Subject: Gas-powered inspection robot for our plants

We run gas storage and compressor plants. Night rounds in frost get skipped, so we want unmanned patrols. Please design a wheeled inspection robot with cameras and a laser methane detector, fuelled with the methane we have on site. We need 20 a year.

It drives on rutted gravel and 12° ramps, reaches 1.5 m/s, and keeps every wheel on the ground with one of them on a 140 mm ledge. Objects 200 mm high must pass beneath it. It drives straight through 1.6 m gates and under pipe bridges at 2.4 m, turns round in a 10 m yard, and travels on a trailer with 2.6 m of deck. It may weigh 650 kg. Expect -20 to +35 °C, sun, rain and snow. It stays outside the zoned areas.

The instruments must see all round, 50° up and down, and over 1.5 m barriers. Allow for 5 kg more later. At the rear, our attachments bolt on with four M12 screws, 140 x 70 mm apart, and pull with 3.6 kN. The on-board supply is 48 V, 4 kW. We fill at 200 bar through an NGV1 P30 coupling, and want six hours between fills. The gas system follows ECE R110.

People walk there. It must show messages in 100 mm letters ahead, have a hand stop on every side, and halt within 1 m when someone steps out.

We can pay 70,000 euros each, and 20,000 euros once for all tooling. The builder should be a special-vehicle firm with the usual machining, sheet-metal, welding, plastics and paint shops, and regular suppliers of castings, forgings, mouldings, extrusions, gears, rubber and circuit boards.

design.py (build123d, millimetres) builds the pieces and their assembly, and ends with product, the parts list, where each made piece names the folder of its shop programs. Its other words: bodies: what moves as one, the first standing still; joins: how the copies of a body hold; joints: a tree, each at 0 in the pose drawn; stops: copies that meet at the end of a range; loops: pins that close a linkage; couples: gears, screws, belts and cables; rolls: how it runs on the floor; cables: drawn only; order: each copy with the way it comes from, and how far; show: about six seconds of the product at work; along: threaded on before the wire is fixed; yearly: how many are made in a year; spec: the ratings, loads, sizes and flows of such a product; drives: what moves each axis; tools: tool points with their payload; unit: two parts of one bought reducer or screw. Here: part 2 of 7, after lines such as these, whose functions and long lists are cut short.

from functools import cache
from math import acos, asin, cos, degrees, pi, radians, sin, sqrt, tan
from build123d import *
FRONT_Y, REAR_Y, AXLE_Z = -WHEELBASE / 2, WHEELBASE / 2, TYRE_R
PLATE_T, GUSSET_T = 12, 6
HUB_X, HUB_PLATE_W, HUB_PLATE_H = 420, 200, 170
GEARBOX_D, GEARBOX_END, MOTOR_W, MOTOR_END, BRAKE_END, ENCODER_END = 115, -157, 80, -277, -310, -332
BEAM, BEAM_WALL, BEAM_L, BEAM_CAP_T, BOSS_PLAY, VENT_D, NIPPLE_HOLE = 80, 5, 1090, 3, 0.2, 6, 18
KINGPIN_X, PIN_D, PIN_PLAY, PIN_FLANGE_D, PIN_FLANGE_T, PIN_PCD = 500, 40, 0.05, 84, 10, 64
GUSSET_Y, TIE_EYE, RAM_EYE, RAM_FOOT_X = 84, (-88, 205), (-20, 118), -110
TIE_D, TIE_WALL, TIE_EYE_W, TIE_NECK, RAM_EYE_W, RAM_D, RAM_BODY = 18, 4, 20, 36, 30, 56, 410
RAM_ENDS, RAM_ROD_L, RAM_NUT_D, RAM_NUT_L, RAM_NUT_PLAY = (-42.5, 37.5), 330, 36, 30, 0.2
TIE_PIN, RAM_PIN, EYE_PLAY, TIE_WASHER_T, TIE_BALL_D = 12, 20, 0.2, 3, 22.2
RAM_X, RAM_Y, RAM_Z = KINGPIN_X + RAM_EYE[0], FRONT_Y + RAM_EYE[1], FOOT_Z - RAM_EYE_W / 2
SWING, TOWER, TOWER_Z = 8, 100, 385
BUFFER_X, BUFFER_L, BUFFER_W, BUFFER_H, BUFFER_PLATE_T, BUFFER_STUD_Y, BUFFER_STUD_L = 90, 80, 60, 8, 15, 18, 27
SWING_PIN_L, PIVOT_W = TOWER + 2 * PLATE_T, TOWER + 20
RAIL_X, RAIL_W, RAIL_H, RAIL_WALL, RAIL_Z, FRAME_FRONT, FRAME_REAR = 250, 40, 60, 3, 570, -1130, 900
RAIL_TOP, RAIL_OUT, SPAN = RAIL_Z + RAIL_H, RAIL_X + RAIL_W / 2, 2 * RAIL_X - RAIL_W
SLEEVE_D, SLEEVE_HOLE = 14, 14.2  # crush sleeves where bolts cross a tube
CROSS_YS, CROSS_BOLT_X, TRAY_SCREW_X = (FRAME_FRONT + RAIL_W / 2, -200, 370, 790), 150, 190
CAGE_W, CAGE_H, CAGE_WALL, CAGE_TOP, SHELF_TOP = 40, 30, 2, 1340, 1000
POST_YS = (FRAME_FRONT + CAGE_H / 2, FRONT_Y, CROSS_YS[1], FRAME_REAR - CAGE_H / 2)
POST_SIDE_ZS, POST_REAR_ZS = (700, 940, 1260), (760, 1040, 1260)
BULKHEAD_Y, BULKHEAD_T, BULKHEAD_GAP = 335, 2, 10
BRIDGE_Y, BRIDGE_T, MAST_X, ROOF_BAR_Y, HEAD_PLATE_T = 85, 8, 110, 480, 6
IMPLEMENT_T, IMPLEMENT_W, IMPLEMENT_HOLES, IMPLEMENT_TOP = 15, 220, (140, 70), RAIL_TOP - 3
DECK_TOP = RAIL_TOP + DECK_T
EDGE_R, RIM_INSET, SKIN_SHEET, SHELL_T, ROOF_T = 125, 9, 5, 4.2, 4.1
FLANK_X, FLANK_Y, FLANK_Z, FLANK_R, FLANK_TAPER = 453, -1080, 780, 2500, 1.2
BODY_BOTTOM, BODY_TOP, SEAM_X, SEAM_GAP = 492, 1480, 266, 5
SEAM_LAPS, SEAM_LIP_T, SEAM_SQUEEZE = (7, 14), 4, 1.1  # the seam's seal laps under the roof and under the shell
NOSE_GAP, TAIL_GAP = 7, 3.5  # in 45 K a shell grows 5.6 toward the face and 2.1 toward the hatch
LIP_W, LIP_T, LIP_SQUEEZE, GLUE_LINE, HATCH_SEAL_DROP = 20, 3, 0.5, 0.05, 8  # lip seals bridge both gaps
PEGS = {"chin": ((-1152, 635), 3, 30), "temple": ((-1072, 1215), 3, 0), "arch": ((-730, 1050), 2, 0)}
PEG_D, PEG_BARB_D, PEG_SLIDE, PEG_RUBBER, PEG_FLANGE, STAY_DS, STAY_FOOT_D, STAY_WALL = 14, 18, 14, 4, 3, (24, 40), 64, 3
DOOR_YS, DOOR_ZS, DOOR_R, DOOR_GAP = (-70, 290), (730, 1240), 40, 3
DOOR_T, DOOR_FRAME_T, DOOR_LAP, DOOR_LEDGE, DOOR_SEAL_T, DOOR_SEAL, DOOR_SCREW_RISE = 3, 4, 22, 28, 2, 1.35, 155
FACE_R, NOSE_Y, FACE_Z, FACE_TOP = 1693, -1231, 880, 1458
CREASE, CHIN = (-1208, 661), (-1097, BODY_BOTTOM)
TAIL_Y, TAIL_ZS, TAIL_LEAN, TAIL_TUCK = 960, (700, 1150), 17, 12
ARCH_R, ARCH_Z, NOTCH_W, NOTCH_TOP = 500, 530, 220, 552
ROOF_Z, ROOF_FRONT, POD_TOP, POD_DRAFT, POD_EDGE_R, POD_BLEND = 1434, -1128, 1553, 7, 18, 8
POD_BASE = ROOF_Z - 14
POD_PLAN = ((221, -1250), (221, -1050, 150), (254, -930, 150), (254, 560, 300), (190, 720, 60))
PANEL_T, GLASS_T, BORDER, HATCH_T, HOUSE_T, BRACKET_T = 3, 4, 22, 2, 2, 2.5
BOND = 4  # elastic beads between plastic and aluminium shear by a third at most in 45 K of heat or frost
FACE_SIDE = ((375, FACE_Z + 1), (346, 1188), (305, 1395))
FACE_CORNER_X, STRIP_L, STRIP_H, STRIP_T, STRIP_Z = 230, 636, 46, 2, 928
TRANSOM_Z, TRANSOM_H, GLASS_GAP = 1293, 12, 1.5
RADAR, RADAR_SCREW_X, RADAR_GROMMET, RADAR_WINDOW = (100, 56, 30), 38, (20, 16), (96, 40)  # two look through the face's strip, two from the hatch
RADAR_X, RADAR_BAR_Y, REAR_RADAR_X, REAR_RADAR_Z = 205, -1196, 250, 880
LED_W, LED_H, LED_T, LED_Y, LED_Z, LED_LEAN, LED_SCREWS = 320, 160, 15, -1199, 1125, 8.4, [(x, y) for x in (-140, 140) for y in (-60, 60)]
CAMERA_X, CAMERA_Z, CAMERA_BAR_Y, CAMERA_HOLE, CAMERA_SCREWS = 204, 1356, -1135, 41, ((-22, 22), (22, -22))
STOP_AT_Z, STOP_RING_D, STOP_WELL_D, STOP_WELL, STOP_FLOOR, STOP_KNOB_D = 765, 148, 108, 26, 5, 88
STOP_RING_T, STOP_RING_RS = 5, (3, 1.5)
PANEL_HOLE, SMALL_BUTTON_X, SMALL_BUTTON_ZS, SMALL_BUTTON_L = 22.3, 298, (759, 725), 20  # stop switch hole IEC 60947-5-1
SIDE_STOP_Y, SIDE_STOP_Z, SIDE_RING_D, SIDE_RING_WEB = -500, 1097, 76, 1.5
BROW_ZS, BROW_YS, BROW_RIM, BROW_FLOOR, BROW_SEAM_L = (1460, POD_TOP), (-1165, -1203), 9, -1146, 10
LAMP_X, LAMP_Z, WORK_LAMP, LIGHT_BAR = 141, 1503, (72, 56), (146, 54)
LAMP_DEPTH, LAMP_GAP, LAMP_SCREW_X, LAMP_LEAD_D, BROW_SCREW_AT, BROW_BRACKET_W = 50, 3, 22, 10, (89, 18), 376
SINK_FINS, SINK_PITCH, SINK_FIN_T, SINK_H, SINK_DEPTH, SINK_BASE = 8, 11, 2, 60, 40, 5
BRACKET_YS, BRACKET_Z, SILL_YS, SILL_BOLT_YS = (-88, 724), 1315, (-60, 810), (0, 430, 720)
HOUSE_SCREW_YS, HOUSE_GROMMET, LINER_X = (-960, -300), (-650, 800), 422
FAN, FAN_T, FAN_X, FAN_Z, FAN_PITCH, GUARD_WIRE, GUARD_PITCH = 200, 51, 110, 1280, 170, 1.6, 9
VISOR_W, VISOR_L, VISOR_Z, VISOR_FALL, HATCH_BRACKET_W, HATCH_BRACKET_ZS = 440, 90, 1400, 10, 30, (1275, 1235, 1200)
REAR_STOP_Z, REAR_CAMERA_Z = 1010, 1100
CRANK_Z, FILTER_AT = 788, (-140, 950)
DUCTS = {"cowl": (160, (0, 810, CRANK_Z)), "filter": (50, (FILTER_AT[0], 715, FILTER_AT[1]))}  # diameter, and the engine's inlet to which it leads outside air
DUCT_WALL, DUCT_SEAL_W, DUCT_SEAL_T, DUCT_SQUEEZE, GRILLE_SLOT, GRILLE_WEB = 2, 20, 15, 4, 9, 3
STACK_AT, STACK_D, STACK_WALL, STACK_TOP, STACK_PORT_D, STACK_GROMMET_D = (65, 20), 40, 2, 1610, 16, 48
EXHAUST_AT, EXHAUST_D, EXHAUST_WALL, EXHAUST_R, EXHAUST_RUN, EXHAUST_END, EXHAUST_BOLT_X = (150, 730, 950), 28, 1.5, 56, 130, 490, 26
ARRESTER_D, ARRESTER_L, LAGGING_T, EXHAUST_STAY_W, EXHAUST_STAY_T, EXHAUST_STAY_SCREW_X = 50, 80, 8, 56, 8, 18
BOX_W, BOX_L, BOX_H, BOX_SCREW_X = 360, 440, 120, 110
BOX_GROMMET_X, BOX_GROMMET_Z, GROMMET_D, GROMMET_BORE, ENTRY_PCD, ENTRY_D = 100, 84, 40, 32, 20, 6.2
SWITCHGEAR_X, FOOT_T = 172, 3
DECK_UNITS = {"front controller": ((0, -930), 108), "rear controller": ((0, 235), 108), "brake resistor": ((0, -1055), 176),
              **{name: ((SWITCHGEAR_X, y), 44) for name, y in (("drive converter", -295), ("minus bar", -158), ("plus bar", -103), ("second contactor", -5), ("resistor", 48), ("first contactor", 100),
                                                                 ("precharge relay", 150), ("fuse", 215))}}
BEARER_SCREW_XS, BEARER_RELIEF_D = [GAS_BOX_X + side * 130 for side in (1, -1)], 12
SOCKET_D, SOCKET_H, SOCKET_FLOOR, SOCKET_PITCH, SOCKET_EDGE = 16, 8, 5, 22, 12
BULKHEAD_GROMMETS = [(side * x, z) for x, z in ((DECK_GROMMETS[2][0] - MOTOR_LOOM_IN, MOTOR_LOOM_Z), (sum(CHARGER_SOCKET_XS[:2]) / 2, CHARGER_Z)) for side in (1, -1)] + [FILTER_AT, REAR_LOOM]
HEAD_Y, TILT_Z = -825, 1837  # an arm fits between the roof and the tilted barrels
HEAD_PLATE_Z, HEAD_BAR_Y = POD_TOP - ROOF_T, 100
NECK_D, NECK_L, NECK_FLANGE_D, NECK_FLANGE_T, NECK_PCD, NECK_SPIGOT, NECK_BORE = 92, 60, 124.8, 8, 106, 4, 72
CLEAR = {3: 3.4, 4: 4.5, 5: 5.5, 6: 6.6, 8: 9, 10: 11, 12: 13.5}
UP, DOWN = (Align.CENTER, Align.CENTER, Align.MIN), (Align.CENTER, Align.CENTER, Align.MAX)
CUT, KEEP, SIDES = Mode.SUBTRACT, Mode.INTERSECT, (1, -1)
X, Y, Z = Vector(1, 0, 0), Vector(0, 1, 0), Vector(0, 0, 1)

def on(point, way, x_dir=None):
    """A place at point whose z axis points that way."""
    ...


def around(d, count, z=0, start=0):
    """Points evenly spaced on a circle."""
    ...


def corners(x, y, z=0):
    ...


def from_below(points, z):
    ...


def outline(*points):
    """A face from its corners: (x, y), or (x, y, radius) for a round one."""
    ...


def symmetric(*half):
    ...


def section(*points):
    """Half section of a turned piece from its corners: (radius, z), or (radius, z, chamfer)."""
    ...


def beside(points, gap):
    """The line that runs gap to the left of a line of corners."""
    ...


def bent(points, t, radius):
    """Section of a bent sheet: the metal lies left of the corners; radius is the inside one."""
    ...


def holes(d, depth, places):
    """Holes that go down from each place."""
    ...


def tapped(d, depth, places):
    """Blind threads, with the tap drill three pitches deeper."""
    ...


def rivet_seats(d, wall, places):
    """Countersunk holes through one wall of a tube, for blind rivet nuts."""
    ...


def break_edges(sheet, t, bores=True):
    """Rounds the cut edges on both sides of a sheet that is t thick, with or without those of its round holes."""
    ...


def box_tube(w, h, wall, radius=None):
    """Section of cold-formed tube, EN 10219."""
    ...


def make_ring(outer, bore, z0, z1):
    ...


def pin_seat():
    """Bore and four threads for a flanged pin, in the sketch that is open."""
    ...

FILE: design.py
def make_rod_end_ball():
    with BuildPart() as ball:
        Sphere(TIE_BALL_D / 2)
        Cylinder(9, TIE_EYE_W)
        Hole(TIE_PIN / 2 + 0.01)
    return ball.part


def make_ram_case():
    nut = RAM_X - RAM_FOOT_X - RAM_ROD_L
    with BuildPart() as case:
        Cylinder(RAM_PIN, RAM_EYE_W)
        with Locations(on((0, 0, 0), X)):
            Cylinder(12, 50, align=UP)
            add(make_ring(RAM_D, 0, 46, 200))
            add(make_ring(RAM_D - 8, 25.1, 200, RAM_BODY))
            add(make_ring(RAM_NUT_D + RAM_NUT_PLAY, 0, nut + RAM_ENDS[0], nut + RAM_NUT_L + RAM_ENDS[1]), mode=CUT)
        with Locations((150, 0, RAM_D / 2 + 4)):  # socket
            Box(30, 20, 18)
        Hole(RAM_PIN / 2 + 0.01)
    return case.part


def make_ram_rod():
    with BuildPart() as rod:
        Cylinder(RAM_PIN, RAM_EYE_W)
        Cylinder(12.5, RAM_ROD_L, rotation=(0, -90, 0), align=UP)
        with Locations(on((-RAM_ROD_L, 0, 0), X)):
            Cylinder(RAM_NUT_D / 2, RAM_NUT_L, align=UP)
        Hole(RAM_PIN / 2 + 0.01)
    return rod.part


BUFFER_STUDS = [(0, side * BUFFER_STUD_Y, 0) for side in SIDES]


def make_buffer():
    with BuildPart() as buffer:
        Box(BUFFER_L, BUFFER_W, BUFFER_H, align=DOWN)
        with Locations(*BUFFER_STUDS):
            Cylinder(4, BUFFER_STUD_L, align=UP)
    return buffer.part


# ================================================================ frame and cage
FRAME_L, FRAME_MID = FRAME_REAR - FRAME_FRONT, (FRAME_REAR + FRAME_FRONT) / 2
POST_L, TOWER_L = CAGE_TOP - CAGE_H - RAIL_TOP, RAIL_Z - TOWER_Z
MAST_L = HEAD_PLATE_Z - HEAD_PLATE_T - CAGE_TOP


def make_rail():
    with BuildPart() as rail:
        extrude(Plane.XZ.offset(-FRAME_MID) * box_tube(RAIL_W, RAIL_H, RAIL_WALL), FRAME_L / 2, both=True)
        holes(SLEEVE_HOLE, RAIL_H, [(0, y, RAIL_H / 2) for y in SILL_BOLT_YS])
        rivet_seats(5, RAIL_WALL, [on((side * RAIL_W / 2, y, 0), X * side) for y in HOUSE_SCREW_YS for side in SIDES])
    return rail.part


def make_cross_member():
    with BuildPart() as member:
        extrude(Plane.YZ * box_tube(RAIL_W, RAIL_H, RAIL_WALL), SPAN / 2, both=True)
        holes(SLEEVE_HOLE, RAIL_H, [(side * CROSS_BOLT_X, 0, RAIL_H / 2) for side in SIDES])
        rivet_seats(6, RAIL_WALL, [on((side * TRAY_SCREW_X, 0, -RAIL_H / 2), -Z) for side in SIDES])
    return member.part


def make_pivot_member():
    with BuildPart() as member:
        extrude(Plane.YZ * box_tube(PIVOT_W, RAIL_H, BEAM_WALL), SPAN / 2, both=True)
        holes(SLEEVE_HOLE, RAIL_H, [(side * CROSS_BOLT_X, 0, RAIL_H / 2) for side in SIDES])
    return member.part


def make_deck_bearer():
    """It leads the pull of the filling hose from the gas box into the rails; the nuts of a contactor hang free in its two wide holes."""
    with BuildPart() as bearer:
        extrude(Plane.YZ * box_tube(CAGE_H, CAGE_H, CAGE_WALL), SPAN / 2, both=True)
        rivet_seats(5, CAGE_WALL, [(x, 0, CAGE_H / 2) for x in BEARER_SCREW_XS])
        holes(BEARER_RELIEF_D, CAGE_WALL + 1, [(SWITCHGEAR_X + side * DECK_UNITS["first contactor"][1], 0, CAGE_H / 2) for side in SIDES])
    return bearer.part


def make_crush_sleeve():
    return make_ring(SLEEVE_D, CLEAR[8], 0, RAIL_H)


def make_pivot_tower():
    with BuildPart() as tower:
        extrude(box_tube(TOWER, TOWER, BEAM_WALL), TOWER_L)
    return tower.part


def make_buffer_plate():
    with BuildPart() as plate:
        Box(BUFFER_L, TOWER, BUFFER_PLATE_T, align=UP)
        holes(CLEAR[8], BUFFER_PLATE_T, from_below(BUFFER_STUDS, 0))
    return plate.part


def make_pivot_cheek():
    """Its arms carry the buffer plates, which lie parallel to the beam at the ends of its swing."""
    waist, tip, seat = PIN_FLANGE_D / 2 + 1, BUFFER_X + BUFFER_L / 2, BEAM / 2 + BUFFER_H + BUFFER_PLATE_T
    arm = [(*tuple(Vector(along, above).rotate(Axis.Z, SWING))[:2], radius) for along, above, radius in ((62, 26, 20), (tip, 26, 6), (tip, seat + 5, 3))]
    with BuildPart() as cheek:
        with BuildSketch():
            Circle(waist)
            add(symmetric((waist, 0), *arm, (38, 106, 20), (32, 200, 10)))
            pin_seat()
        extrude(amount=PLATE_T)
    return cheek.part


def make_rear_bridge(brushed=True):
    end = HUB_X - PLATE_T
    with BuildPart() as bridge:
        with BuildSketch():
            add(symmetric((180, RAIL_Z - 80, 100), (end - 50, AXLE_Z - 70, 40), (end, AXLE_Z - 70), (end, AXLE_Z + 70), (RAIL_OUT + 15, RAIL_Z)))
            with Locations(*[(side * 320, AXLE_Z + 25) for side in SIDES]):
                Circle(32, mode=CUT)
        extrude(amount=BRIDGE_T / 2, both=True)
        if brushed:
            break_edges(bridge, BRIDGE_T)
    return bridge.part


def make_bridge_web():
    """It ties both bridges to a rail, and arches over the gear motor."""
    leg, crown = BRIDGE_Y - 20, GEARBOX_D / 2 + 5
    with BuildPart() as web:
        extrude(symmetric((leg, crown, 15), (leg, 0), (BRIDGE_Y, 0), (BRIDGE_Y, RAIL_Z - AXLE_Z)), GUSSET_T / 2, both=True)
    return web.part


EXHAUST_STAY_SCREWS = [(EXHAUST_AT[0] + side * EXHAUST_STAY_SCREW_X, FRAME_REAR + IMPLEMENT_T / 2) for side in SIDES]


def make_implement_plate(brushed=True):
    """Seen from behind; its top edge carries the exhaust's stay."""
    edge = RAIL_OUT + 6
    with BuildPart() as plate:
        with BuildSketch():
            add(symmetric((IMPLEMENT_W / 2, RAIL_Z - 65, 15), (RAIL_X - 40, RAIL_Z - 6, 30), (edge, RAIL_Z - 6, 4), (edge, IMPLEMENT_TOP, 4)))
            with Locations((0, RAIL_Z - 5)), GridLocations(*IMPLEMENT_HOLES, 2, 2):
                Circle(6, mode=CUT)
        extrude(amount=IMPLEMENT_T)
        tapped(6, 14, [on((-x, IMPLEMENT_TOP, y - FRAME_REAR), Y) for x, y in EXHAUST_STAY_SCREWS])
        if brushed:
            break_edges(plate, IMPLEMENT_T)
    return plate.part


def make_post():
    with BuildPart() as post:
        extrude(box_tube(CAGE_W, CAGE_H, CAGE_WALL), POST_L)
        rivet_seats(5, CAGE_WALL, [on((side * CAGE_W / 2, 0, z - RAIL_TOP), X * side) for z in POST_SIDE_ZS for side in SIDES])
        rivet_seats(5, CAGE_WALL, [on((0, CAGE_H / 2, z - RAIL_TOP), Y) for z in POST_REAR_ZS])
    return post.part


def make_top_rail():
    with BuildPart() as rail:
        extrude(Plane.XZ.offset(-FRAME_MID) * box_tube(CAGE_W, CAGE_H, CAGE_WALL), FRAME_L / 2, both=True)
        rivet_seats(5, CAGE_WALL, [(0, y, CAGE_H / 2) for y in BRACKET_YS])
    return rail.part


def make_cage_bar():
    with BuildPart() as bar:
        extrude(Plane.YZ * box_tube(CAGE_H, CAGE_H, CAGE_WALL), SPAN / 2, both=True)
        rivet_seats(5, CAGE_WALL, [(side * BOX_SCREW_X, 0, CAGE_H / 2) for side in SIDES])
    return bar.part


def make_mast():
    with BuildPart() as mast:
        extrude(box_tube(CAGE_H, CAGE_H, CAGE_WALL), MAST_L)
        holes(VENT_D, CAGE_WALL + 1, [on((CAGE_H / 2, 0, 30), X)])  # vent
    return mast.part


ROOF_SCREW_X = 160


def make_head_plate():
    with BuildPart() as plate:
        with BuildSketch():
            RectangleRounded(2 * ROOF_SCREW_X + 30, 2 * HEAD_BAR_Y + 50, 20)
            Circle(NECK_D / 2 + 0.2, mode=CUT)
            with Locations(*around(NECK_PCD, 4, 0, 45)):
                Circle(3, mode=CUT)
            with Locations(*corners(ROOF_SCREW_X, HEAD_BAR_Y)):
                Circle(2.5, mode=CUT)
        extrude(amount=-HEAD_PLATE_T)
    return plate.part


def make_roof_plate():
    with BuildPart() as plate:
        with BuildSketch():
            RectangleRounded(2 * ROOF_SCREW_X + 30, 50, 10)
            with Locations(*[(side * ROOF_SCREW_X, 0) for side in SIDES]):
                Circle(2.5, mode=CUT)
            with Locations(*[(side * 30, 0) for side in SIDES]):
                Circle(2, mode=CUT)
        extrude(amount=-HEAD_PLATE_T)
    return plate.part


# ================================================================ body
CORE_INSET = EDGE_R - RIM_INSET
FLANK = Plane(origin=(FLANK_X - FLANK_R, FLANK_Y, FLANK_Z), x_dir=(cos(radians(FLANK_TAPER)), sin(radians(FLANK_TAPER)), 0), z_dir=(sin(radians(FLANK_TAPER)), -cos(radians(FLANK_TAPER)), 0))
FACE_CENTRE = (NOSE_Y + FACE_R, FACE_Z)
TAIL = [(TAIL_Y - (TAIL_ZS[0] - BODY_BOTTOM) * tan(radians(TAIL_TUCK)), BODY_BOTTOM), (TAIL_Y, TAIL_ZS[0]), (TAIL_Y, TAIL_ZS[1]), (TAIL_Y - (ROOF_Z - TAIL_ZS[1]) * tan(radians(TAIL_LEAN)), ROOF_Z)]
NOSE = [(NOSE_Y, FACE_Z), CREASE, CHIN]
PANEL_WAY = Vector(0, CREASE[1] - FACE_Z, NOSE_Y - CREASE[0]).normalized()
LED_PLANE = Plane(origin=(0, LED_Y, LED_Z), x_dir=X, z_dir=(0, -cos(radians(LED_LEAN)), sin(radians(LED_LEAN))))


def face_y(z, inset=0):
    return FACE_CENTRE[0] - sqrt((FACE_R - inset) ** 2 - (z - FACE_Z) ** 2)


def at_height(a, b, z):
    """The point of the line through a and b at height z."""
    return (a[0] + (b[0] - a[0]) * (z - a[1]) / (b[1] - a[1]), z)


def on_panel(x, z, out=0):
    """A place on the outside of the lower panel."""
    return on(Vector(x, *at_height(*NOSE[:2], z)) + PANEL_WAY * (PANEL_T + out), PANEL_WAY, X)


def on_flank(y, z, depth=0, side=1):
    """A place on the flank, or depth under it."""
    lean = asin((z - FLANK_Z) / FLANK_R)
    way = FLANK.x_dir * cos(lean) + Z * sin(lean)
    point = FLANK.origin + way * FLANK_R
    point += FLANK.z_dir * ((y - point.Y) / FLANK.z_dir.Y) - way * depth
    return on((side * point.X, point.Y, point.Z), (side * way.X, way.Y, way.Z))


def side_view(inset, bottom, top, tail_inset=None):
    """The body's profile between two heights, inset from the faces on which the front panels and the hatch lie."""
    nose, tail = beside(NOSE, inset), beside(TAIL, tail_inset or inset)
    start, end = (face_y(top, inset), top), (NOSE_Y + inset, FACE_Z)
    with BuildSketch() as view:
        with BuildLine():
            Polyline(end, nose[1], at_height(*nose[1:], bottom), at_height(*tail[:2], bottom), *tail[1:3], at_height(*tail[2:], top), start)
            RadiusArc(end, start, FACE_R - inset)
        make_face()
    return view.sketch


@cache
def hull(depth):
    """The right half of the body, depth under its skin: a core with every edge rounded by EDGE_R."""
    with BuildPart() as half:
        extrude(Plane.YZ * side_view(CORE_INSET, BODY_BOTTOM - 150, BODY_TOP - EDGE_R), FLANK_X, dir=X)
        with BuildSketch(FLANK):
            with Locations(Rot(0, 0, 180)):
                Circle(FLANK_R - EDGE_R)
        extrude(amount=2200, both=True, mode=KEEP)
    return offset(half.part, EDGE_R - depth, kind=Kind.ARC, mode=Mode.PRIVATE)


def shell_outline():
    with BuildSketch() as view:
        add(side_view(NOSE_GAP, BODY_BOTTOM, BODY_TOP + 20, TAIL_GAP))
        with Locations((FRONT_Y, ARCH_Z)):
            Circle(ARCH_R, mode=CUT)
        with Locations((REAR_Y, BODY_BOTTOM)):
            RectangleRounded(NOTCH_W, 2 * (NOTCH_TOP - BODY_BOTTOM), 20, mode=CUT)
    return view.sketch


SIDE_STOP_HOLE = 24
DOOR_LEANS = [asin((z - FLANK_Z) / FLANK_R) for z in DOOR_ZS]
DOOR_W, DOOR_H = DOOR_YS[1] - DOOR_YS[0], 2 * FLANK_R * sin((DOOR_LEANS[1] - DOOR_LEANS[0]) / 2)


def door_opening():
    with BuildSketch() as view:
        with Locations((sum(DOOR_YS) / 2, sum(DOOR_ZS) / 2)):
            RectangleRounded(DOOR_W, DOOR_ZS[1] - DOOR_ZS[0], DOOR_R)
    return view.sketch


@cache
def make_right_shell():
    skin, room = hull(0), hull(SHELL_T)
    with BuildPart() as shell:
        extrude(Plane.YZ.offset(SEAM_X) * shell_outline(), FLANK_X, dir=X)
        add(skin, mode=KEEP)
        add(room, mode=CUT)
        extrude(Plane.YZ * door_opening(), FLANK_X, dir=X, mode=CUT)
        holes(SIDE_STOP_HOLE, 100, [on((FLANK_X, SIDE_STOP_Y, SIDE_STOP_Z), X)])
    return shell.part


def make_left_shell():
    return mirror(make_right_shell(), Plane.YZ)


# A door's pieces are rolled about x to the flank's radius and face -y; the skin passes through their origin.
def door_screws(depth):
    return [Pos(x, FLANK_R) * Rot(degrees(rise / FLANK_R), 0, 0) * on((0, depth - FLANK_R, 0), -Y, X) for x, rise, _ in corners((DOOR_W - DOOR_LEDGE - DOOR_GAP) / 2, DOOR_SCREW_RISE)]


def door_sheet(depth, t, rim, opening=False):
    with BuildSketch(Plane.XZ.offset(10)) as view:
        RectangleRounded(DOOR_W + 2 * rim, DOOR_H + 2 * rim, DOOR_R + rim)
        if opening:
            RectangleRounded(DOOR_W - 2 * DOOR_LEDGE, DOOR_H - 2 * DOOR_LEDGE, DOOR_R - DOOR_LEDGE, mode=CUT)
    arc = Edge.make_three_point_arc(*[(-DOOR_W, FLANK_R - sqrt((FLANK_R - depth) ** 2 - z ** 2), z) for z in (-DOOR_H, 0, DOOR_H)])
    skin = (Face.extrude(arc, X * 2 * DOOR_W) & Solid.extrude(view.sketch.face(), Y * 100)).face()
    return thicken(skin if skin.normal_at().Y > 0 else -skin, t)


DOOR_DEPTH, DOOR_FRAME_DEPTH = SHELL_T + GLUE_LINE - DOOR_SEAL - DOOR_T, SHELL_T + GLUE_LINE


def make_side_door():
    blank = door_sheet(DOOR_DEPTH, DOOR_T, -DOOR_GAP)
    with BuildPart() as door:
        add(blank)
        holes(CLEAR[5], DOOR_T + 2, door_screws(DOOR_DEPTH - 1))
    return door.part


def make_door_seal():
    """Four lengths of tape, trimmed to the frame and pierced at the nuts."""
    blank = door_sheet(DOOR_FRAME_DEPTH - DOOR_SEAL_T, DOOR_SEAL_T, -DOOR_GAP, opening=True)
    with BuildPart() as seal:
        add(blank)
        holes(CLEAR[5], 2 * SHELL_T, door_screws(0))
    return seal.part


def make_door_frame():
    """Bonded behind the opening, it stiffens the shell and seats the door flush."""
    blank = door_sheet(DOOR_FRAME_DEPTH, DOOR_FRAME_T, DOOR_LAP, opening=True)
    with BuildPart() as frame:
        add(blank)
        rivet_seats(5, DOOR_FRAME_T, door_screws(DOOR_FRAME_DEPTH))
    return frame.part


def make_door_screw():
    with BuildPart() as screw:
        revolve(section((0, -14), (2.5, -14, 0.5), (2.5, 0), (10, 0), (10, 4, 0.5), (0, 4)), Axis.Z)
    return screw.part


def lining_faces():
    """Both faces of what is bonded to a shell's inside."""
    return hull(SHELL_T + GLUE_LINE), hull(SHELL_T + GLUE_LINE + LIP_T)


def lip_seal(end, inmost, top):
    """Bonded under the shell's edge. Free, its lip stands 7 further out, so it follows the face or the hatch in frost; it is drawn as fitted"""
    outer, inner = lining_faces()
    with BuildSketch(Plane.YZ.offset(inmost)) as bands:
        add(side_view(-LIP_SQUEEZE, BODY_BOTTOM, top))
        add(side_view(LIP_W, BODY_BOTTOM - 10, top + 10), mode=CUT)
    with BuildPart() as seal:
        extrude(bands.sketch.faces().sort_by(Axis.Y)[end], FLANK_X, dir=X)
        add(outer, mode=KEEP)
        add(inner, mode=CUT)
        with BuildSketch(FLANK):
            with Locations(Rot(0, 0, 180)):
                Circle(FLANK_R - EDGE_R + LIP_W)
        extrude(amount=2200, both=True, mode=CUT)
    return seal.part


@cache
def make_right_nose_seal():
    return lip_seal(0, SEAM_X + SEAM_LAPS[1], BODY_TOP)


def make_left_nose_seal():
    return mirror(make_right_nose_seal(), Plane.YZ)


@cache
def make_right_tail_seal():
    blank = lip_seal(-1, 0, ROOF_Z - HATCH_SEAL_DROP)
    with BuildPart() as seal:
        add(blank)
        with Locations((RAIL_X, FRAME_REAR, CAGE_TOP + 1)):  # notch for the top rail
            Box(CAGE_W + 2, 100, CAGE_H, align=DOWN, mode=CUT)
    return seal.part


def make_left_tail_seal():
    return mirror(make_right_tail_seal(), Plane.YZ)


@cache
def make_right_stay(name):
    """A hollow cone with a foot that is bonded into the shell; its barbed peg is pushed into a slotted grommet."""
    (y, z), wall, setback = PEGS[name]
    outer, inner = lining_faces()
    barb, shoulder, neck = RAIL_OUT - PEG_FLANGE, RAIL_OUT + wall + PEG_FLANGE, PEG_D / 2 + 0.2
    with BuildPart() as stay:
        with BuildSketch(Plane.YZ.offset(shoulder)):
            with Locations((y + setback, z)):
                Circle(STAY_FOOT_D / 2)
        extrude(amount=FLANK_X - shoulder)
        add(inner, mode=CUT)
        for inset, mode in ((0, Mode.ADD), (STAY_WALL, CUT)):
            for x, back, d in zip((shoulder + 3 * inset, FLANK_X), (0, setback), STAY_DS):
                with BuildSketch(Plane.YZ.offset(x)):
                    with Locations((y + back, z)):
                        Circle(d / 2 - inset)
            loft(mode=mode)
        fillet(stay.faces().filter_by(Plane.YZ).sort_by(Axis.X)[1].edges(), STAY_WALL)  # the hollow's floor
        add(outer, mode=KEEP)
        revolve(on((0, y, z), X) * section((0, barb - 10), (neck - 2, barb - 10), (PEG_BARB_D / 2, barb - 2), (PEG_BARB_D / 2, barb - 1), (neck, barb), (neck, shoulder), (0, shoulder)), Axis((0, y, z), X))
    return stay.part


def make_left_stay(name):
    return mirror(make_right_stay(name), Plane.YZ)


def peg_slot(rim):
    with BuildSketch() as slot:
        SlotCenterToCenter(PEG_SLIDE, PEG_D + 2 * rim)
    return slot.sketch


def make_peg_grommet(wall):
    """Its slot lets the peg slide as the shell grows."""
    with BuildPart() as grommet:
        extrude(peg_slot(PEG_RUBBER + 1.5), -PEG_FLANGE)
        extrude(peg_slot(PEG_RUBBER), wall)
        extrude(Plane.XY.offset(wall) * peg_slot(PEG_RUBBER + 3), PEG_FLANGE)
        extrude(peg_slot(0), wall + PEG_FLANGE, both=True, mode=CUT)
    return grommet.part


@cache
def roof_form(depth):
    """The top of the body with its raised spine, depth under the skin."""
    half, base = hull(depth), POD_BASE
    with BuildPart() as pod:
        with BuildSketch(Plane.XY.offset(base)):
            add(symmetric(*POD_PLAN))
            if depth:
                offset(amount=-depth / cos(radians(POD_DRAFT)), kind=Kind.INTERSECTION)
        extrude(amount=POD_TOP - depth - base, taper=POD_DRAFT)
        fillet([e for e in pod.edges().group_by(Axis.Z)[-1] if e.center().Y > POD_PLAN[0][1] + 50], POD_EDGE_R - depth)
    front = Plane(origin=(0, ROOF_FRONT - 2, POD_TOP), z_dir=(0, cos(radians(3)), -sin(radians(3))))
    with BuildPart() as form:
        add(half)
        split(bisect_by=Plane.YZ)
        split(bisect_by=Plane.XY.offset(base - 10))
        mirror(about=Plane.YZ)
        split(bisect_by=front)
        add(pod.part.split(front))
        fillet([e for e in form.edges(Select.NEW) if e.center().Y > ROOF_FRONT and ROOF_Z < e.center().Z < BODY_TOP + 1], POD_BLEND + depth)
    return form.part


ROOF_VENT_D, ROOF_VENT_Z = 20, 1520  # methane vents in the spine's rear wall
VENT_WALL = on((0, POD_PLAN[-1][1] - (ROOF_VENT_Z - POD_BASE) * tan(radians(POD_DRAFT)), ROOF_VENT_Z), (0, 1, tan(radians(POD_DRAFT))), X)
ROOF_VENTS = [VENT_WALL * Pos(32 * k - 112, 0) for k in range(8)]
ROOF_EDGE = ROOF_FRONT + 0.5
SERVICE_W, SERVICE_L, SERVICE_Y, SERVICE_RIM, SERVICE_SEAL_T, SERVICE_SQUEEZE = 340, 430, -285, 35, 3, 1  # service opening, clear of the head's sweep
SERVICE_Z = POD_TOP + SERVICE_SEAL_T - SERVICE_SQUEEZE
SERVICE_SCREWS = [(side * (SERVICE_W + SERVICE_RIM) / 2, SERVICE_Y + k * SERVICE_L / 2) for side in SIDES for k in (-1, 0, 1)] + [(0, SERVICE_Y + end * (SERVICE_L + SERVICE_RIM) / 2) for end in SIDES]
ROOF_NECK_D, ROOF_HOLES, WASHER_T = NECK_FLANGE_D + 2, (6, 12), 2  # the rear holes let the roof grow with heat
ROOF_SCREWS = [(x, HEAD_Y + y) for x, y, _ in corners(ROOF_SCREW_X, HEAD_BAR_Y)] + [(side * ROOF_SCREW_X, ROOF_BAR_Y) for side in SIDES]


def service_outline(rim=0):
    with BuildSketch() as face:
        with Locations((0, SERVICE_Y)):
            RectangleRounded(SERVICE_W + 2 * rim, SERVICE_L + 2 * rim, 30)
    return face.sketch


def service_plate(t, opening=False):
    with BuildPart() as plate:
        with BuildSketch():
            add(service_outline(SERVICE_RIM))
            if opening:
                add(service_outline(), mode=CUT)
            with Locations(*SERVICE_SCREWS):
                Circle(CLEAR[5] / 2, mode=CUT)
        extrude(amount=t)
    return plate.part


def make_service_lid():
    return service_plate(GLASS_T)


def make_service_seal():
    return service_plate(SERVICE_SEAL_T, opening=True)


def make_roof():
    skin, room = roof_form(0), roof_form(ROOF_T)
    with BuildPart() as roof:
        with Locations((0, ROOF_EDGE, ROOF_Z)):
            Box(2 * (SEAM_X - SEAM_GAP), 2200, 200, align=(Align.CENTER, Align.MIN, Align.MIN))
        add(skin, mode=KEEP)
        add(room, mode=CUT)
        with BuildSketch(Plane.XY.offset(POD_TOP)):
            with Locations((0, HEAD_Y)):
                Circle(ROOF_NECK_D / 2)
            with Locations(STACK_AT):
                Circle(STACK_GROMMET_D / 2)
            for d, places in zip(ROOF_HOLES, (ROOF_SCREWS[:4], ROOF_SCREWS[4:])):
                with Locations(*places):
                    Circle(d / 2)
            add(service_outline())
        extrude(amount=-ROOF_T - 1, mode=CUT)
        holes(ROOF_VENT_D, ROOF_T + 2, [vent * Pos(0, 0, 1) for vent in ROOF_VENTS])
        rivet_seats(5, ROOF_T, [(*p, POD_TOP) for p in SERVICE_SCREWS])
    return roof.part

def make_vent_hood():
    """It is open below and toward the roof."""
    width, height, depth, wall = 270, 40, 20, 3
    with BuildPart() as cowl:
        for inset, mode in ((0, Mode.ADD), (wall, CUT)):
            top = inset - ROOF_VENT_D / 2 - 2 * wall
            extrude(Plane.YZ * outline((top, 0), (top + height, 0), (top + height, depth - inset), (top, depth - inset, 12 - inset)), width / 2 - inset, both=True, mode=mode)
    return cowl.part


def seam_strip(x0, x1, depth):
    """What lies between two planes along the roof, and less than depth under the skin."""
    room = hull(depth)
    with BuildPart() as strip:
        with Locations((x0, ROOF_EDGE, ROOF_Z + 3)):
            Box(x1 - x0, 2200, 100, align=Align.MIN)
        add(room, mode=CUT)
    return strip.part


@cache
def make_right_seam_seal():
    """A sponge T-profile, bonded under the roof's edge; the shell presses on its lip."""
    edge, lip, skin = SEAM_X - SEAM_GAP, SHELL_T - SEAM_SQUEEZE, hull(0)
    with BuildPart() as seal:
        add(seam_strip(edge - SEAM_LAPS[0], SEAM_X + SEAM_LAPS[1], lip + SEAM_LIP_T))
        add(seam_strip(edge - 2 * SEAM_LAPS[0], edge, ROOF_T), mode=CUT)
        add(seam_strip(SEAM_X, SEAM_X + 2 * SEAM_LAPS[1], lip), mode=CUT)
        add(skin, mode=KEEP)
    return seal.part


def make_left_seam_seal():
    return mirror(make_right_seam_seal(), Plane.YZ)


def make_face_seal():
    """The roof's front edge sinks into its back, and the brow onto its lip, which lies on the frame's top edge."""
    back, top, edge = ROOF_EDGE + 2, BROW_ZS[0] + 0.7, Vector(face_y(FACE_TOP), FACE_TOP)
    ahead = edge + (edge - Vector(FACE_CENTRE)).normalized() * PANEL_T
    with BuildPart() as seal:
        extrude(Plane.YZ * outline((face_y(ROOF_Z), ROOF_Z), (back, ROOF_Z), (back, top), (ahead.X, top), (ahead.X, ahead.Y), (edge.X, edge.Y)), SEAM_X + SEAM_LAPS[1], both=True)
        with BuildSketch(Plane.XZ):
            add(face_outline(1))
            Rectangle(2 * brow_half(BROW_ZS[0]), 2 * POD_TOP)
        extrude(amount=-NOSE_Y, both=True, mode=KEEP)
    return seal.part


def make_hatch_seal():
    """The roof's rear edge sinks into it."""
    (y, z), width, under, squeeze = TAIL[-1], 20, HATCH_SEAL_DROP, 3
    with BuildPart() as seal:
        extrude(Plane.YZ * outline((y - width, z - under), at_height(*TAIL[2:], z - under), (y, z), (y, z + squeeze), (y - width, z + squeeze)), SEAM_X, both=True)
    return seal.part


LAMP_XS = (-LAMP_X, 0, LAMP_X)
LAMP_SCREWS = [(x + side * LAMP_SCREW_X, LAMP_Z) for x in LAMP_XS for side in SIDES]
BROW_SCREWS = [(x, LAMP_Z + z) for x, z, _ in corners(*BROW_SCREW_AT)]
BROW_BRACKET_TOP, BROW_BRACKET_LEG = POD_TOP - ROOF_T - BOND, 50


def brow_half(z):
    return POD_PLAN[0][0] - (z - POD_BASE) * tan(radians(POD_DRAFT))


def brow_outline(inset=0, sill=0):
    """It carries on the section of the roof's spine; with a sill, its lower corners are round too."""
    low, high, shift, radius = BROW_ZS[0] + sill, BROW_ZS[1] - inset, inset / cos(radians(POD_DRAFT)), POD_EDGE_R - inset
    return symmetric((brow_half(low) - shift, low, *[radius] * bool(sill)), (brow_half(high) - shift, high, radius))


def lamp_windows():
    with BuildSketch() as windows:
        for x, (width, height) in zip(LAMP_XS, (WORK_LAMP, LIGHT_BAR, WORK_LAMP)):
            with Locations((x, LAMP_Z)):
                RectangleRounded(width + 2 * LAMP_GAP, height + 2 * LAMP_GAP, 9 + LAMP_GAP)
    return windows.sketch


def make_brow():
    with BuildPart() as brow:
        extrude(Plane.XZ.offset(-ROOF_FRONT) * brow_outline(), ROOF_FRONT - BROW_YS[1], dir=-Y)
        extrude(Plane.XZ.offset(-BROW_FLOOR) * brow_outline(BROW_RIM, BROW_RIM), 100, dir=-Y, mode=CUT)
        split(bisect_by=Plane(origin=(0, BROW_YS[0], BROW_ZS[0]), z_dir=(0, BROW_ZS[1] - BROW_ZS[0], BROW_YS[0] - BROW_YS[1])))
        extrude(Plane.XZ.offset(-ROOF_FRONT) * lamp_windows(), ROOF_FRONT - BROW_FLOOR, dir=-Y, mode=CUT)
        tapped(4, 11, [on((x, ROOF_FRONT, z), Y) for x, z in BROW_SCREWS])
    return brow.part


def make_brow_bracket():
    """The lamps stand on it, clear of the plastic brow, and pass their heat to the sinks on its back."""
    with BuildPart() as bracket:
        extrude(Plane.YZ * bent([(ROOF_FRONT + BROW_BRACKET_LEG, BROW_BRACKET_TOP), (ROOF_FRONT, BROW_BRACKET_TOP), (ROOF_FRONT, BROW_ZS[0])], BRACKET_T, 3), BROW_BRACKET_W / 2, both=True)
        holes(CLEAR[4], BRACKET_T, [on((x, ROOF_FRONT, z), -Y) for x, z in LAMP_SCREWS + BROW_SCREWS])
        holes(2 * LAMP_LEAD_D, BRACKET_T, [on((x, ROOF_FRONT, LAMP_Z), -Y) for x in LAMP_XS])
    return bracket.part


def make_brow_bead():
    """It bonds the bracket under the roof, and the brow to the roof's edge over the top and down both sides."""
    back = Plane.XZ.offset(-ROOF_FRONT)
    with BuildPart() as bead:
        extrude(back * brow_outline(), ROOF_EDGE - ROOF_FRONT, dir=Y)
        extrude(back * brow_outline(ROOF_T), BROW_SEAM_L, dir=Y)
        extrude(back * brow_outline(ROOF_T + BOND), BROW_SEAM_L, dir=Y, mode=CUT)
        with Locations((0, ROOF_FRONT, BROW_BRACKET_TOP)):
            Box(BROW_BRACKET_W - 10, BROW_BRACKET_LEG, BOND, align=(Align.CENTER, Align.MIN, Align.MIN))
    return bead.part


def make_lamp_sink():
    with BuildPart() as sink:
        Box((SINK_FINS - 1) * SINK_PITCH + SINK_FIN_T, SINK_H, SINK_BASE, align=UP)
        with GridLocations(SINK_PITCH, 0, SINK_FINS, 1):
            Box(SINK_FIN_T, SINK_H, SINK_DEPTH, align=UP)
        holes(CLEAR[4], SINK_BASE, [(side * LAMP_SCREW_X, 0, SINK_BASE) for side in SIDES])
        Hole(LAMP_LEAD_D / 2)
    return sink.part


def make_lamp(width, height):
    """Its back is on z = 0."""
    with BuildPart() as lamp:
        with BuildSketch():
            RectangleRounded(width, height, 9)
        extrude(amount=LAMP_DEPTH)
        fillet(lamp.edges().group_by(Axis.Z)[-1], 3)
        holes(4, 12, [on((side * LAMP_SCREW_X, 0, 0), -Z) for side in SIDES])
    return lamp.part


def face_outline(inset=0, bottom=FACE_Z + 1):
    """The black front as seen from ahead."""
    low, middle, high = [(x - inset, z) for x, z in FACE_SIDE]
    low, corner = (low[0], bottom), (FACE_CORNER_X, FACE_TOP - inset)
    with BuildSketch() as face:
        with BuildLine():
            side = ThreePointArc(low, middle, high)
            TangentArc(high, corner, tangent=side % 1)
            Line(corner, (0, corner[1]))
            Line(low, (0, bottom))
            mirror(about=Plane.YZ)
        make_face()
    return face.sketch


def wrapped(sketch, out):
    """A front view laid on the cylinder of the face, out from the frame's back."""
    ends = [(face_y(z, -out), z) for z in (FACE_Z - 20, FACE_Z + 300, FACE_TOP + 20)]
    drum = Face.extrude(Edge.make_three_point_arc(*[(-500, *p) for p in ends]), X * 1000)
    face = (drum & Solid.extrude((Plane.XZ.offset(1000) * sketch).face(), Y * -400)).face()
    return face if face.normal_at().Y < 0 else -face


def make_face_frame(brushed=True):
    with BuildSketch() as front:
        add(face_outline())
        add(symmetric((LED_W - 2, LED_Z - LED_H + 2, 8), (LED_W - 2, LED_Z, 400), (LED_W - 22, LED_Z + LED_H - 2, 8)), mode=CUT)
        with Locations(*[(side * CAMERA_X, CAMERA_Z) for side in SIDES]):
            RectangleRounded(64, 64, 8, mode=CUT)
        with Locations((0, CAMERA_Z - 6)):
            RectangleRounded(312, 70, 8, mode=CUT)
        with Locations(*[(side * RADAR_X, STRIP_Z) for side in SIDES]):
            RectangleRounded(*RADAR_WINDOW, 5, mode=CUT)
    skin = wrapped(front.sketch, 0)
    with BuildPart() as frame:
        thicken(skin, PANEL_T)
        if brushed:
            break_edges(frame, PANEL_T)
    return frame.part


def make_face_surround():
    with BuildSketch() as front:
        add(face_outline())
        add(face_outline(BORDER, FACE_Z - 5), mode=CUT)
        with Locations((0, TRANSOM_Z)):
            Rectangle(2 * FLANK_X, TRANSOM_H)
        add(face_outline(), mode=KEEP)
    skin = wrapped(front.sketch, PANEL_T)
    with BuildPart() as surround:
        thicken(skin, GLASS_T)
    return surround.part


def pane(k):
    """The glazing under the transom, or over it."""
    with BuildSketch() as front:
        add(face_outline(BORDER + GLASS_GAP))
        with Locations((0, TRANSOM_Z)):
            Rectangle(2 * FLANK_X, TRANSOM_H + 2 * GLASS_GAP, mode=CUT)
    skin = wrapped(front.sketch.faces().sort_by(Axis.Y)[k], PANEL_T)
    with BuildPart() as window:
        thicken(skin, GLASS_T)
    return window.part


def make_face_window():
    return pane(0)


def make_camera_window():
    return pane(1)


def make_face_strip():
    with BuildSketch() as front:
        with Locations((0, STRIP_Z)):
            SlotOverall(STRIP_L, STRIP_H)
    skin = wrapped(front.sketch, PANEL_T + GLASS_T)
    with BuildPart() as strip:
        thicken(skin, STRIP_T)
    return strip.part


def make_lower_panel(brushed=True):
    with BuildPart() as panel:
        extrude(Plane.YZ * bent([at_height(*NOSE[:2], FACE_Z - 0.5), *NOSE[1:]][::-1], PANEL_T, 3), FACE_SIDE[0][0] - 3, both=True)
        holes(STOP_WELL_D, 10, [on_panel(0, STOP_AT_Z)])
        holes(12.3, 10, [on_panel(SMALL_BUTTON_X, z) for z in SMALL_BUTTON_ZS])
        if brushed:
            break_edges(panel, PANEL_T)
    return panel.part


def make_face_cheek():
    top, back = 1400, FRAME_FRONT + CAGE_H
    with BuildPart() as cheek:
        with BuildSketch(Plane.YZ):
            add(side_view(0, RAIL_Z, top))
            add(outline((back, 0), (back, top), (2000, top), (2000, 0)), mode=CUT)
            with Locations(Location((LED_Y, LED_Z), -LED_LEAN)):
                Rectangle(2 * (LED_T + PANEL_T), 2 * LED_H + 10, mode=CUT)
            with Locations(CREASE):
                Circle(8, mode=CUT)
            with Locations(*[(POST_YS[0], z) for z in POST_SIDE_ZS]):
                Circle(CLEAR[5] / 2, mode=CUT)
            with Locations(PEGS["temple"][0]):  # ear
                RectangleRounded(80, 60, 10)
            with Locations(PEGS["chin"][0], PEGS["temple"][0]):
                add(peg_slot(PEG_RUBBER), mode=CUT)
        extrude(amount=PANEL_T / 2, both=True)
    return cheek.part


LED_PLACES = corners(LED_W / 2 + 0.1, LED_H / 2 + 0.1)
LED_HOLES = [(x + u, y + v) for x, y, _ in LED_PLACES for u, v in LED_SCREWS]


def make_display_carrier():
    with BuildPart() as carrier:
        with BuildSketch():
            RectangleRounded(2 * LED_W - 10, 2 * LED_H, 5)
            with Locations(*LED_PLACES):
                RectangleRounded(170, 90, 15, mode=CUT)
            with Locations(*LED_HOLES):
                Circle(CLEAR[3] / 2, mode=CUT)
        extrude(amount=-PANEL_T)
    return carrier.part


def make_led_module():
    with BuildPart() as module:
        Box(LED_W, LED_H, LED_T, align=UP)
        with Locations((0, 0, LED_T)), GridLocations(0, 8, 1, 19):  # louvres between the rows
            Box(LED_W, 1.5, 2, mode=CUT)
        with Locations((0, 0, 2)):
            Box(60, 30, 4, mode=CUT)  # socket well
        holes(3, 8, [on((*p, 0), -Z) for p in LED_SCREWS])
    return module.part


def make_camera_bar():
    with BuildPart() as bar:
        with BuildSketch():
            Rectangle(2 * RAIL_OUT, 84)
            with Locations(*[(side * CAMERA_X, 0) for side in SIDES]):
                Circle(CAMERA_HOLE / 2, mode=CUT)
                with Locations(*CAMERA_SCREWS):
                    Circle(CLEAR[3] / 2, mode=CUT)
        extrude(amount=-PANEL_T)
    return bar.part


def make_front_camera():
    with BuildPart() as camera:
        with BuildSketch():
            RectangleRounded(56, 56, 8)
        extrude(amount=8)
        Cylinder(20, 45, align=DOWN)
        with BuildSketch():
            RegularPolygon(22, 8, major_radius=False, rotation=22.5)
        extrude(amount=21)
        holes(37, 4, [(0, 0, 21)])
        with Locations((0, 0, 1)):
            Sphere(19, arc_size1=50, align=None)
        holes(3, 7, [on((*p, 0), -Z) for p in CAMERA_SCREWS])
    return camera.part


RADAR_SCREWS = [(side * RADAR_SCREW_X, 0, 0) for side in SIDES]


def make_radar():
    """Its back is on z = 0."""
    with BuildPart() as radar:
        with BuildSketch():
            RectangleRounded(*RADAR[:2], 8)
        extrude(amount=RADAR[2])
        fillet(radar.edges().group_by(Axis.Z)[-1], 3)
        holes(SOCKET_D, SOCKET_H, [on((0, 0, 0), -Z)])  # socket well
        holes(RADAR_GROMMET[0] + 4, 2.5, [on((0, 0, 0), -Z)])  # room for the grommet's lip
        holes(4, 10, from_below(RADAR_SCREWS, 0))
    return radar.part


def radar_seats(t, places):
    holes(RADAR_GROMMET[0], t, places)
    holes(CLEAR[4], t, [place * Pos(p) for place in places for p in RADAR_SCREWS])


def make_radar_bar():
    with BuildPart() as bar:
        Box(2 * RAIL_OUT, RADAR[1], PANEL_T, align=DOWN)
        radar_seats(PANEL_T, [Pos(side * RADAR_X, 0) for side in SIDES])
    return bar.part


def make_stop_ring(outer, bore):
    with BuildPart() as ring:
        revolve(Plane.XZ * outline((bore / 2, 0), (outer / 2, 0), (outer / 2, STOP_RING_T, STOP_RING_RS[0]), (bore / 2, STOP_RING_T, STOP_RING_RS[1])), Axis.Z)
    return ring.part


def make_front_stop_ring():
    return make_stop_ring(STOP_RING_D, STOP_WELL_D)


def make_side_stop_ring():
    """Its web and the shell are together under the 6 mm that the switch clamps."""
    with BuildPart() as ring:
        add(make_stop_ring(SIDE_RING_D, 34))
        add(make_ring(40, PANEL_HOLE, 0, SIDE_RING_WEB))
    return ring.part


def make_stop_well():
    r = STOP_WELL_D / 2
    with BuildPart() as well:
        revolve(Plane.XZ * outline((PANEL_HOLE / 2, -STOP_WELL), (PANEL_HOLE / 2, -STOP_WELL - STOP_FLOOR), (r + 3, -STOP_WELL - STOP_FLOOR, 6), (r + 3, -3, 1), (r + 14, -3), (r + 14, 0), (r, 0), (r, -STOP_WELL, 3)), Axis.Z)
    return well.part


def make_stop_knob(d, high):
    """Mushroom head with its M22 neck; it seats on z = 0."""
    with BuildPart() as knob:
        with BuildSketch(Plane.XZ):
            with BuildLine():
                Polyline((0, high), (0, -18), (11, -18), (11, 0), (15, 0), (15, 8), (d / 2, 8), (d / 2, high - 13))
                Spline((d / 2, high - 13), (0.38 * d, high - 4), (0, high), tangents=((0, 1), (-1, 0)))
            make_face()
        revolve(axis=Axis.Z)
    return knob.part


def make_contact_block():
    with BuildPart() as block:
        Cylinder(15, 8, align=DOWN)
        with Locations((0, 0, -8)):
            Box(30, 40, 34, align=DOWN)
        holes(22, 17, [(0, 0, 0)])
    return block.part


def make_small_button():
    with BuildPart() as button:
        revolve(section((0, -SMALL_BUTTON_L), (6, -SMALL_BUTTON_L), (6, 0), (7.5, 0), (7.5, 2, 0.8), (4.5, 2), (4.5, 3, 0.5), (0, 3)), Axis.Z)
    return button.part


def on_hatch(x, z, out=0):
    """A place on the inside of the hatch's upright or leaning panel; its z axis points out."""
    k = 1 if z < TAIL_ZS[1] else 2
    return on((x, *at_height(*TAIL[k:k + 2], z)), (0, 1, tan(radians(TAIL_LEAN)) * (k - 1)), -X) * Pos(0, 0, out)


FAN_HOLES = corners(FAN_PITCH / 2, FAN_PITCH / 2)
FANS = [on_hatch(side * FAN_X, FAN_Z) for side in SIDES]
REAR_RADARS = [on_hatch(side * REAR_RADAR_X, REAR_RADAR_Z, HATCH_T) for side in SIDES]
REAR_STOP, REAR_CAMERA = on_hatch(0, REAR_STOP_Z, HATCH_T), on_hatch(0, REAR_CAMERA_Z, HATCH_T)
POST_REAR_SCREWS = [(side * RAIL_X, z) for side in SIDES for z in POST_REAR_ZS]
HATCH_TOP_Z = sum(HATCH_BRACKET_ZS[1:]) / 2 - 3
HATCH_SPACERS = [(side * RAIL_X, z) for side in SIDES for z in POST_REAR_ZS[:2]]
HATCH_SCREWS = [on_hatch(*p, HATCH_T) for p in HATCH_SPACERS + [(side * RAIL_X, HATCH_TOP_Z) for side in SIDES]]


def grille(d):
    """Slots that fill a circle."""
    pitch = GRILLE_SLOT + GRILLE_WEB
    rows = int(d / pitch)
    with BuildSketch() as slots:
        for rise in [(k - (rows - 1) / 2) * pitch for k in range(rows)]:
            with Locations((0, rise)):
                SlotCenterToCenter(2 * int(sqrt(((d - GRILLE_SLOT) / 2) ** 2 - rise ** 2)), GRILLE_SLOT)
        Rectangle(GRILLE_WEB, d, mode=CUT)
    return slots.sketch


def make_hatch(brushed=True):
    """The engine draws through its lower grilles, and the fans blow the hot air up and away from its top"""
    tuck = (0, 1, -tan(radians(TAIL_TUCK)))
    fans = [fan * Pos(0, 0, HATCH_T) for fan in FANS]
    with BuildPart() as hatch:
        extrude(Plane.YZ * bent(TAIL[::-1], HATCH_T, 3), 400, both=True)
        extrude(Plane.XZ * symmetric((322, BODY_BOTTOM - 5), (337, TAIL_ZS[0] - 20), (336, 900), (310, TAIL_ZS[1] - 20), (268, ROOF_Z + 5)), 1100, both=True, mode=KEEP)
        holes(FAN - 4, HATCH_T, fans)
        holes(CLEAR[4], HATCH_T, [fan * Pos(p) for fan in fans for p in FAN_HOLES])
        for d, (x, _, z) in DUCTS.values():
            extrude(on_hatch(x, z) * grille(d - 2 * DUCT_WALL), HATCH_T, dir=Y, mode=CUT)
        holes(CLEAR[5], HATCH_T, HATCH_SCREWS)
        holes(PANEL_HOLE, HATCH_T, [REAR_STOP])
        holes(CAMERA_HOLE, HATCH_T, [REAR_CAMERA])
        holes(CLEAR[3], HATCH_T, [REAR_CAMERA * Pos(p) for p in CAMERA_SCREWS])
        radar_seats(HATCH_T, REAR_RADARS)
        with BuildSketch(Plane((0, *TAIL[0]), X, tuck)):  # notch for an implement
            RectangleRounded(IMPLEMENT_W + 20, 2 * (RAIL_TOP - BODY_BOTTOM), 15)
        extrude(amount=5, both=True, mode=CUT)
        if brushed:
            break_edges(hatch, HATCH_T)
    return hatch.part


def make_duct(name):
    """The engine's inlet is on z = 0."""
    d, (_, y, _) = DUCTS[name]
    return make_ring(d, d - 2 * DUCT_WALL, DUCT_SEAL_T - DUCT_SQUEEZE, TAIL_Y - y)


def make_duct_seal(name):
    """Bonded round the engine's inlet; the duct's end beds in it as the hatch closes."""
    d = DUCTS[name][0]
    return make_ring(d + DUCT_SEAL_W, d - DUCT_SEAL_W, 0, DUCT_SEAL_T)


def make_fan_visor(brushed=True):
    """It keeps rain out of the fans; its foot lies on the hatch."""
    top, root = [at_height(*beside(TAIL[2:], -HATCH_T), z) for z in (VISOR_Z + 20, VISOR_Z)]
    tip = (root[0] + VISOR_L * cos(radians(VISOR_FALL)), VISOR_Z - VISOR_L * sin(radians(VISOR_FALL)))
    with BuildPart() as visor:
        extrude(Plane.YZ * bent([top, root, tip], HATCH_T, 3), VISOR_W / 2, both=True)
        fillet(visor.edges().filter_by(lambda e: e.length < 2 * HATCH_T).sort_by(Axis.Y)[-2:], 30)
        if brushed:
            break_edges(visor, HATCH_T)
    return visor.part


def make_hatch_bracket():
    """From a rear post to the hatch's leaning panel, beside the fans."""
    top, step, toe = HATCH_BRACKET_ZS
    knee, tip = [at_height(*beside(TAIL[2:], BRACKET_T), z) for z in (step, toe)]
    with BuildPart() as bracket:
        extrude(Plane.YZ * bent([(FRAME_REAR, top), (FRAME_REAR, step), knee, tip], BRACKET_T, 3), HATCH_BRACKET_W / 2, both=True)
        holes(CLEAR[5], BRACKET_T, [on((0, FRAME_REAR, POST_REAR_ZS[2]), -Y)])
        rivet_seats(5, BRACKET_T, [on_hatch(0, HATCH_TOP_Z)])
    return bracket.part


def make_hatch_spacer():
    with BuildPart() as spacer:
        with BuildSketch():
            RegularPolygon(5, 6, major_radius=False)
        extrude(amount=TAIL_Y - FRAME_REAR)
        Cylinder(2.5, 8, align=DOWN)
        holes(5, 12, [(0, 0, TAIL_Y - FRAME_REAR)])
    return spacer.part


def axial_fan(size, depth):
    """It blows toward +z; its outlet is on z = 0."""
    hub = round(size / 5)
    with BuildPart() as fan:
        with BuildSketch():
            RectangleRounded(size, size, 6)
            Circle(size / 2 - 2, mode=CUT)
        extrude(amount=-depth)
        with BuildSketch(Plane.XY.offset(-depth)):  # hub and blades
            Circle(hub)
            with PolarLocations((size / 2 + hub) / 2 - 2, 7):
                Rectangle(size / 2 - hub + 4, 3, rotation=20)
        extrude(amount=0.6 * depth)
        for d in range(2 * hub + 10, size - 8, 16):  # finger guard
            add(make_ring(d + 2, d - 2, -depth, 2 - depth))
    return fan.part


def make_fan():
    with BuildPart() as fan:
        add(axial_fan(FAN, FAN_T))
        holes(4, 10, FAN_HOLES)
    return fan.part


def make_fan_guard():
    """Its round wires are drawn square"""
    with BuildPart() as guard:
        with BuildSketch():
            for r in range(FAN // 2 - 6, 0, -GUARD_PITCH):
                Circle(r + GUARD_WIRE / 2)
                Circle(r - GUARD_WIRE / 2, mode=CUT)
            for turn in (45, -45):
                Rectangle(FAN_PITCH * sqrt(2), 2 * GUARD_WIRE, rotation=turn)
            with Locations(*FAN_HOLES):
                Circle(5)
                Circle(CLEAR[4] / 2, mode=CUT)
        extrude(amount=GUARD_WIRE)
    return guard.part


def bulkhead_outline(bottom, top):
    """It follows shells and roof at a gap, through which the fans draw the front bay's air, and any gas in it, into the engine bay."""
    r = FLANK_R - SHELL_T - BULKHEAD_GAP
    with BuildSketch() as wall:
        add(symmetric((FLANK_X, DECK_TOP), (FLANK_X, 1150), (318, 1420, 80), (264, 1453), (228, 1462, 10), (221, 1535, 12)))
        for side in SIDES:
            with Locations(Location((side * (BULKHEAD_X - r), FLANK_Z), 90)):
                Circle(r, mode=KEEP)
        add(symmetric((FLANK_X, bottom), (FLANK_X, top)), mode=KEEP)
    return wall.sketch


BULKHEAD_X = on_flank(BULKHEAD_Y, FLANK_Z, SHELL_T + BULKHEAD_GAP).position.X


def make_bulkhead():
    """It parts the engine from the cylinder and the electrics."""
    with BuildPart() as wall:
        with BuildSketch(Plane.XZ):
            add(bulkhead_outline(DECK_TOP + 1, CAGE_TOP - CAGE_H - 1))
            with Locations(*POST_REAR_SCREWS):
                Circle(CLEAR[5] / 2, mode=CUT)
            with Locations(*BULKHEAD_GROMMETS):
                Circle(GROMMET_D / 2, mode=CUT)
            with Locations((0, CRANK_Z)):  # cool air for the generator
                add(grille(DUCTS["cowl"][0]), mode=CUT)
        extrude(amount=-BULKHEAD_T)
    return wall.part
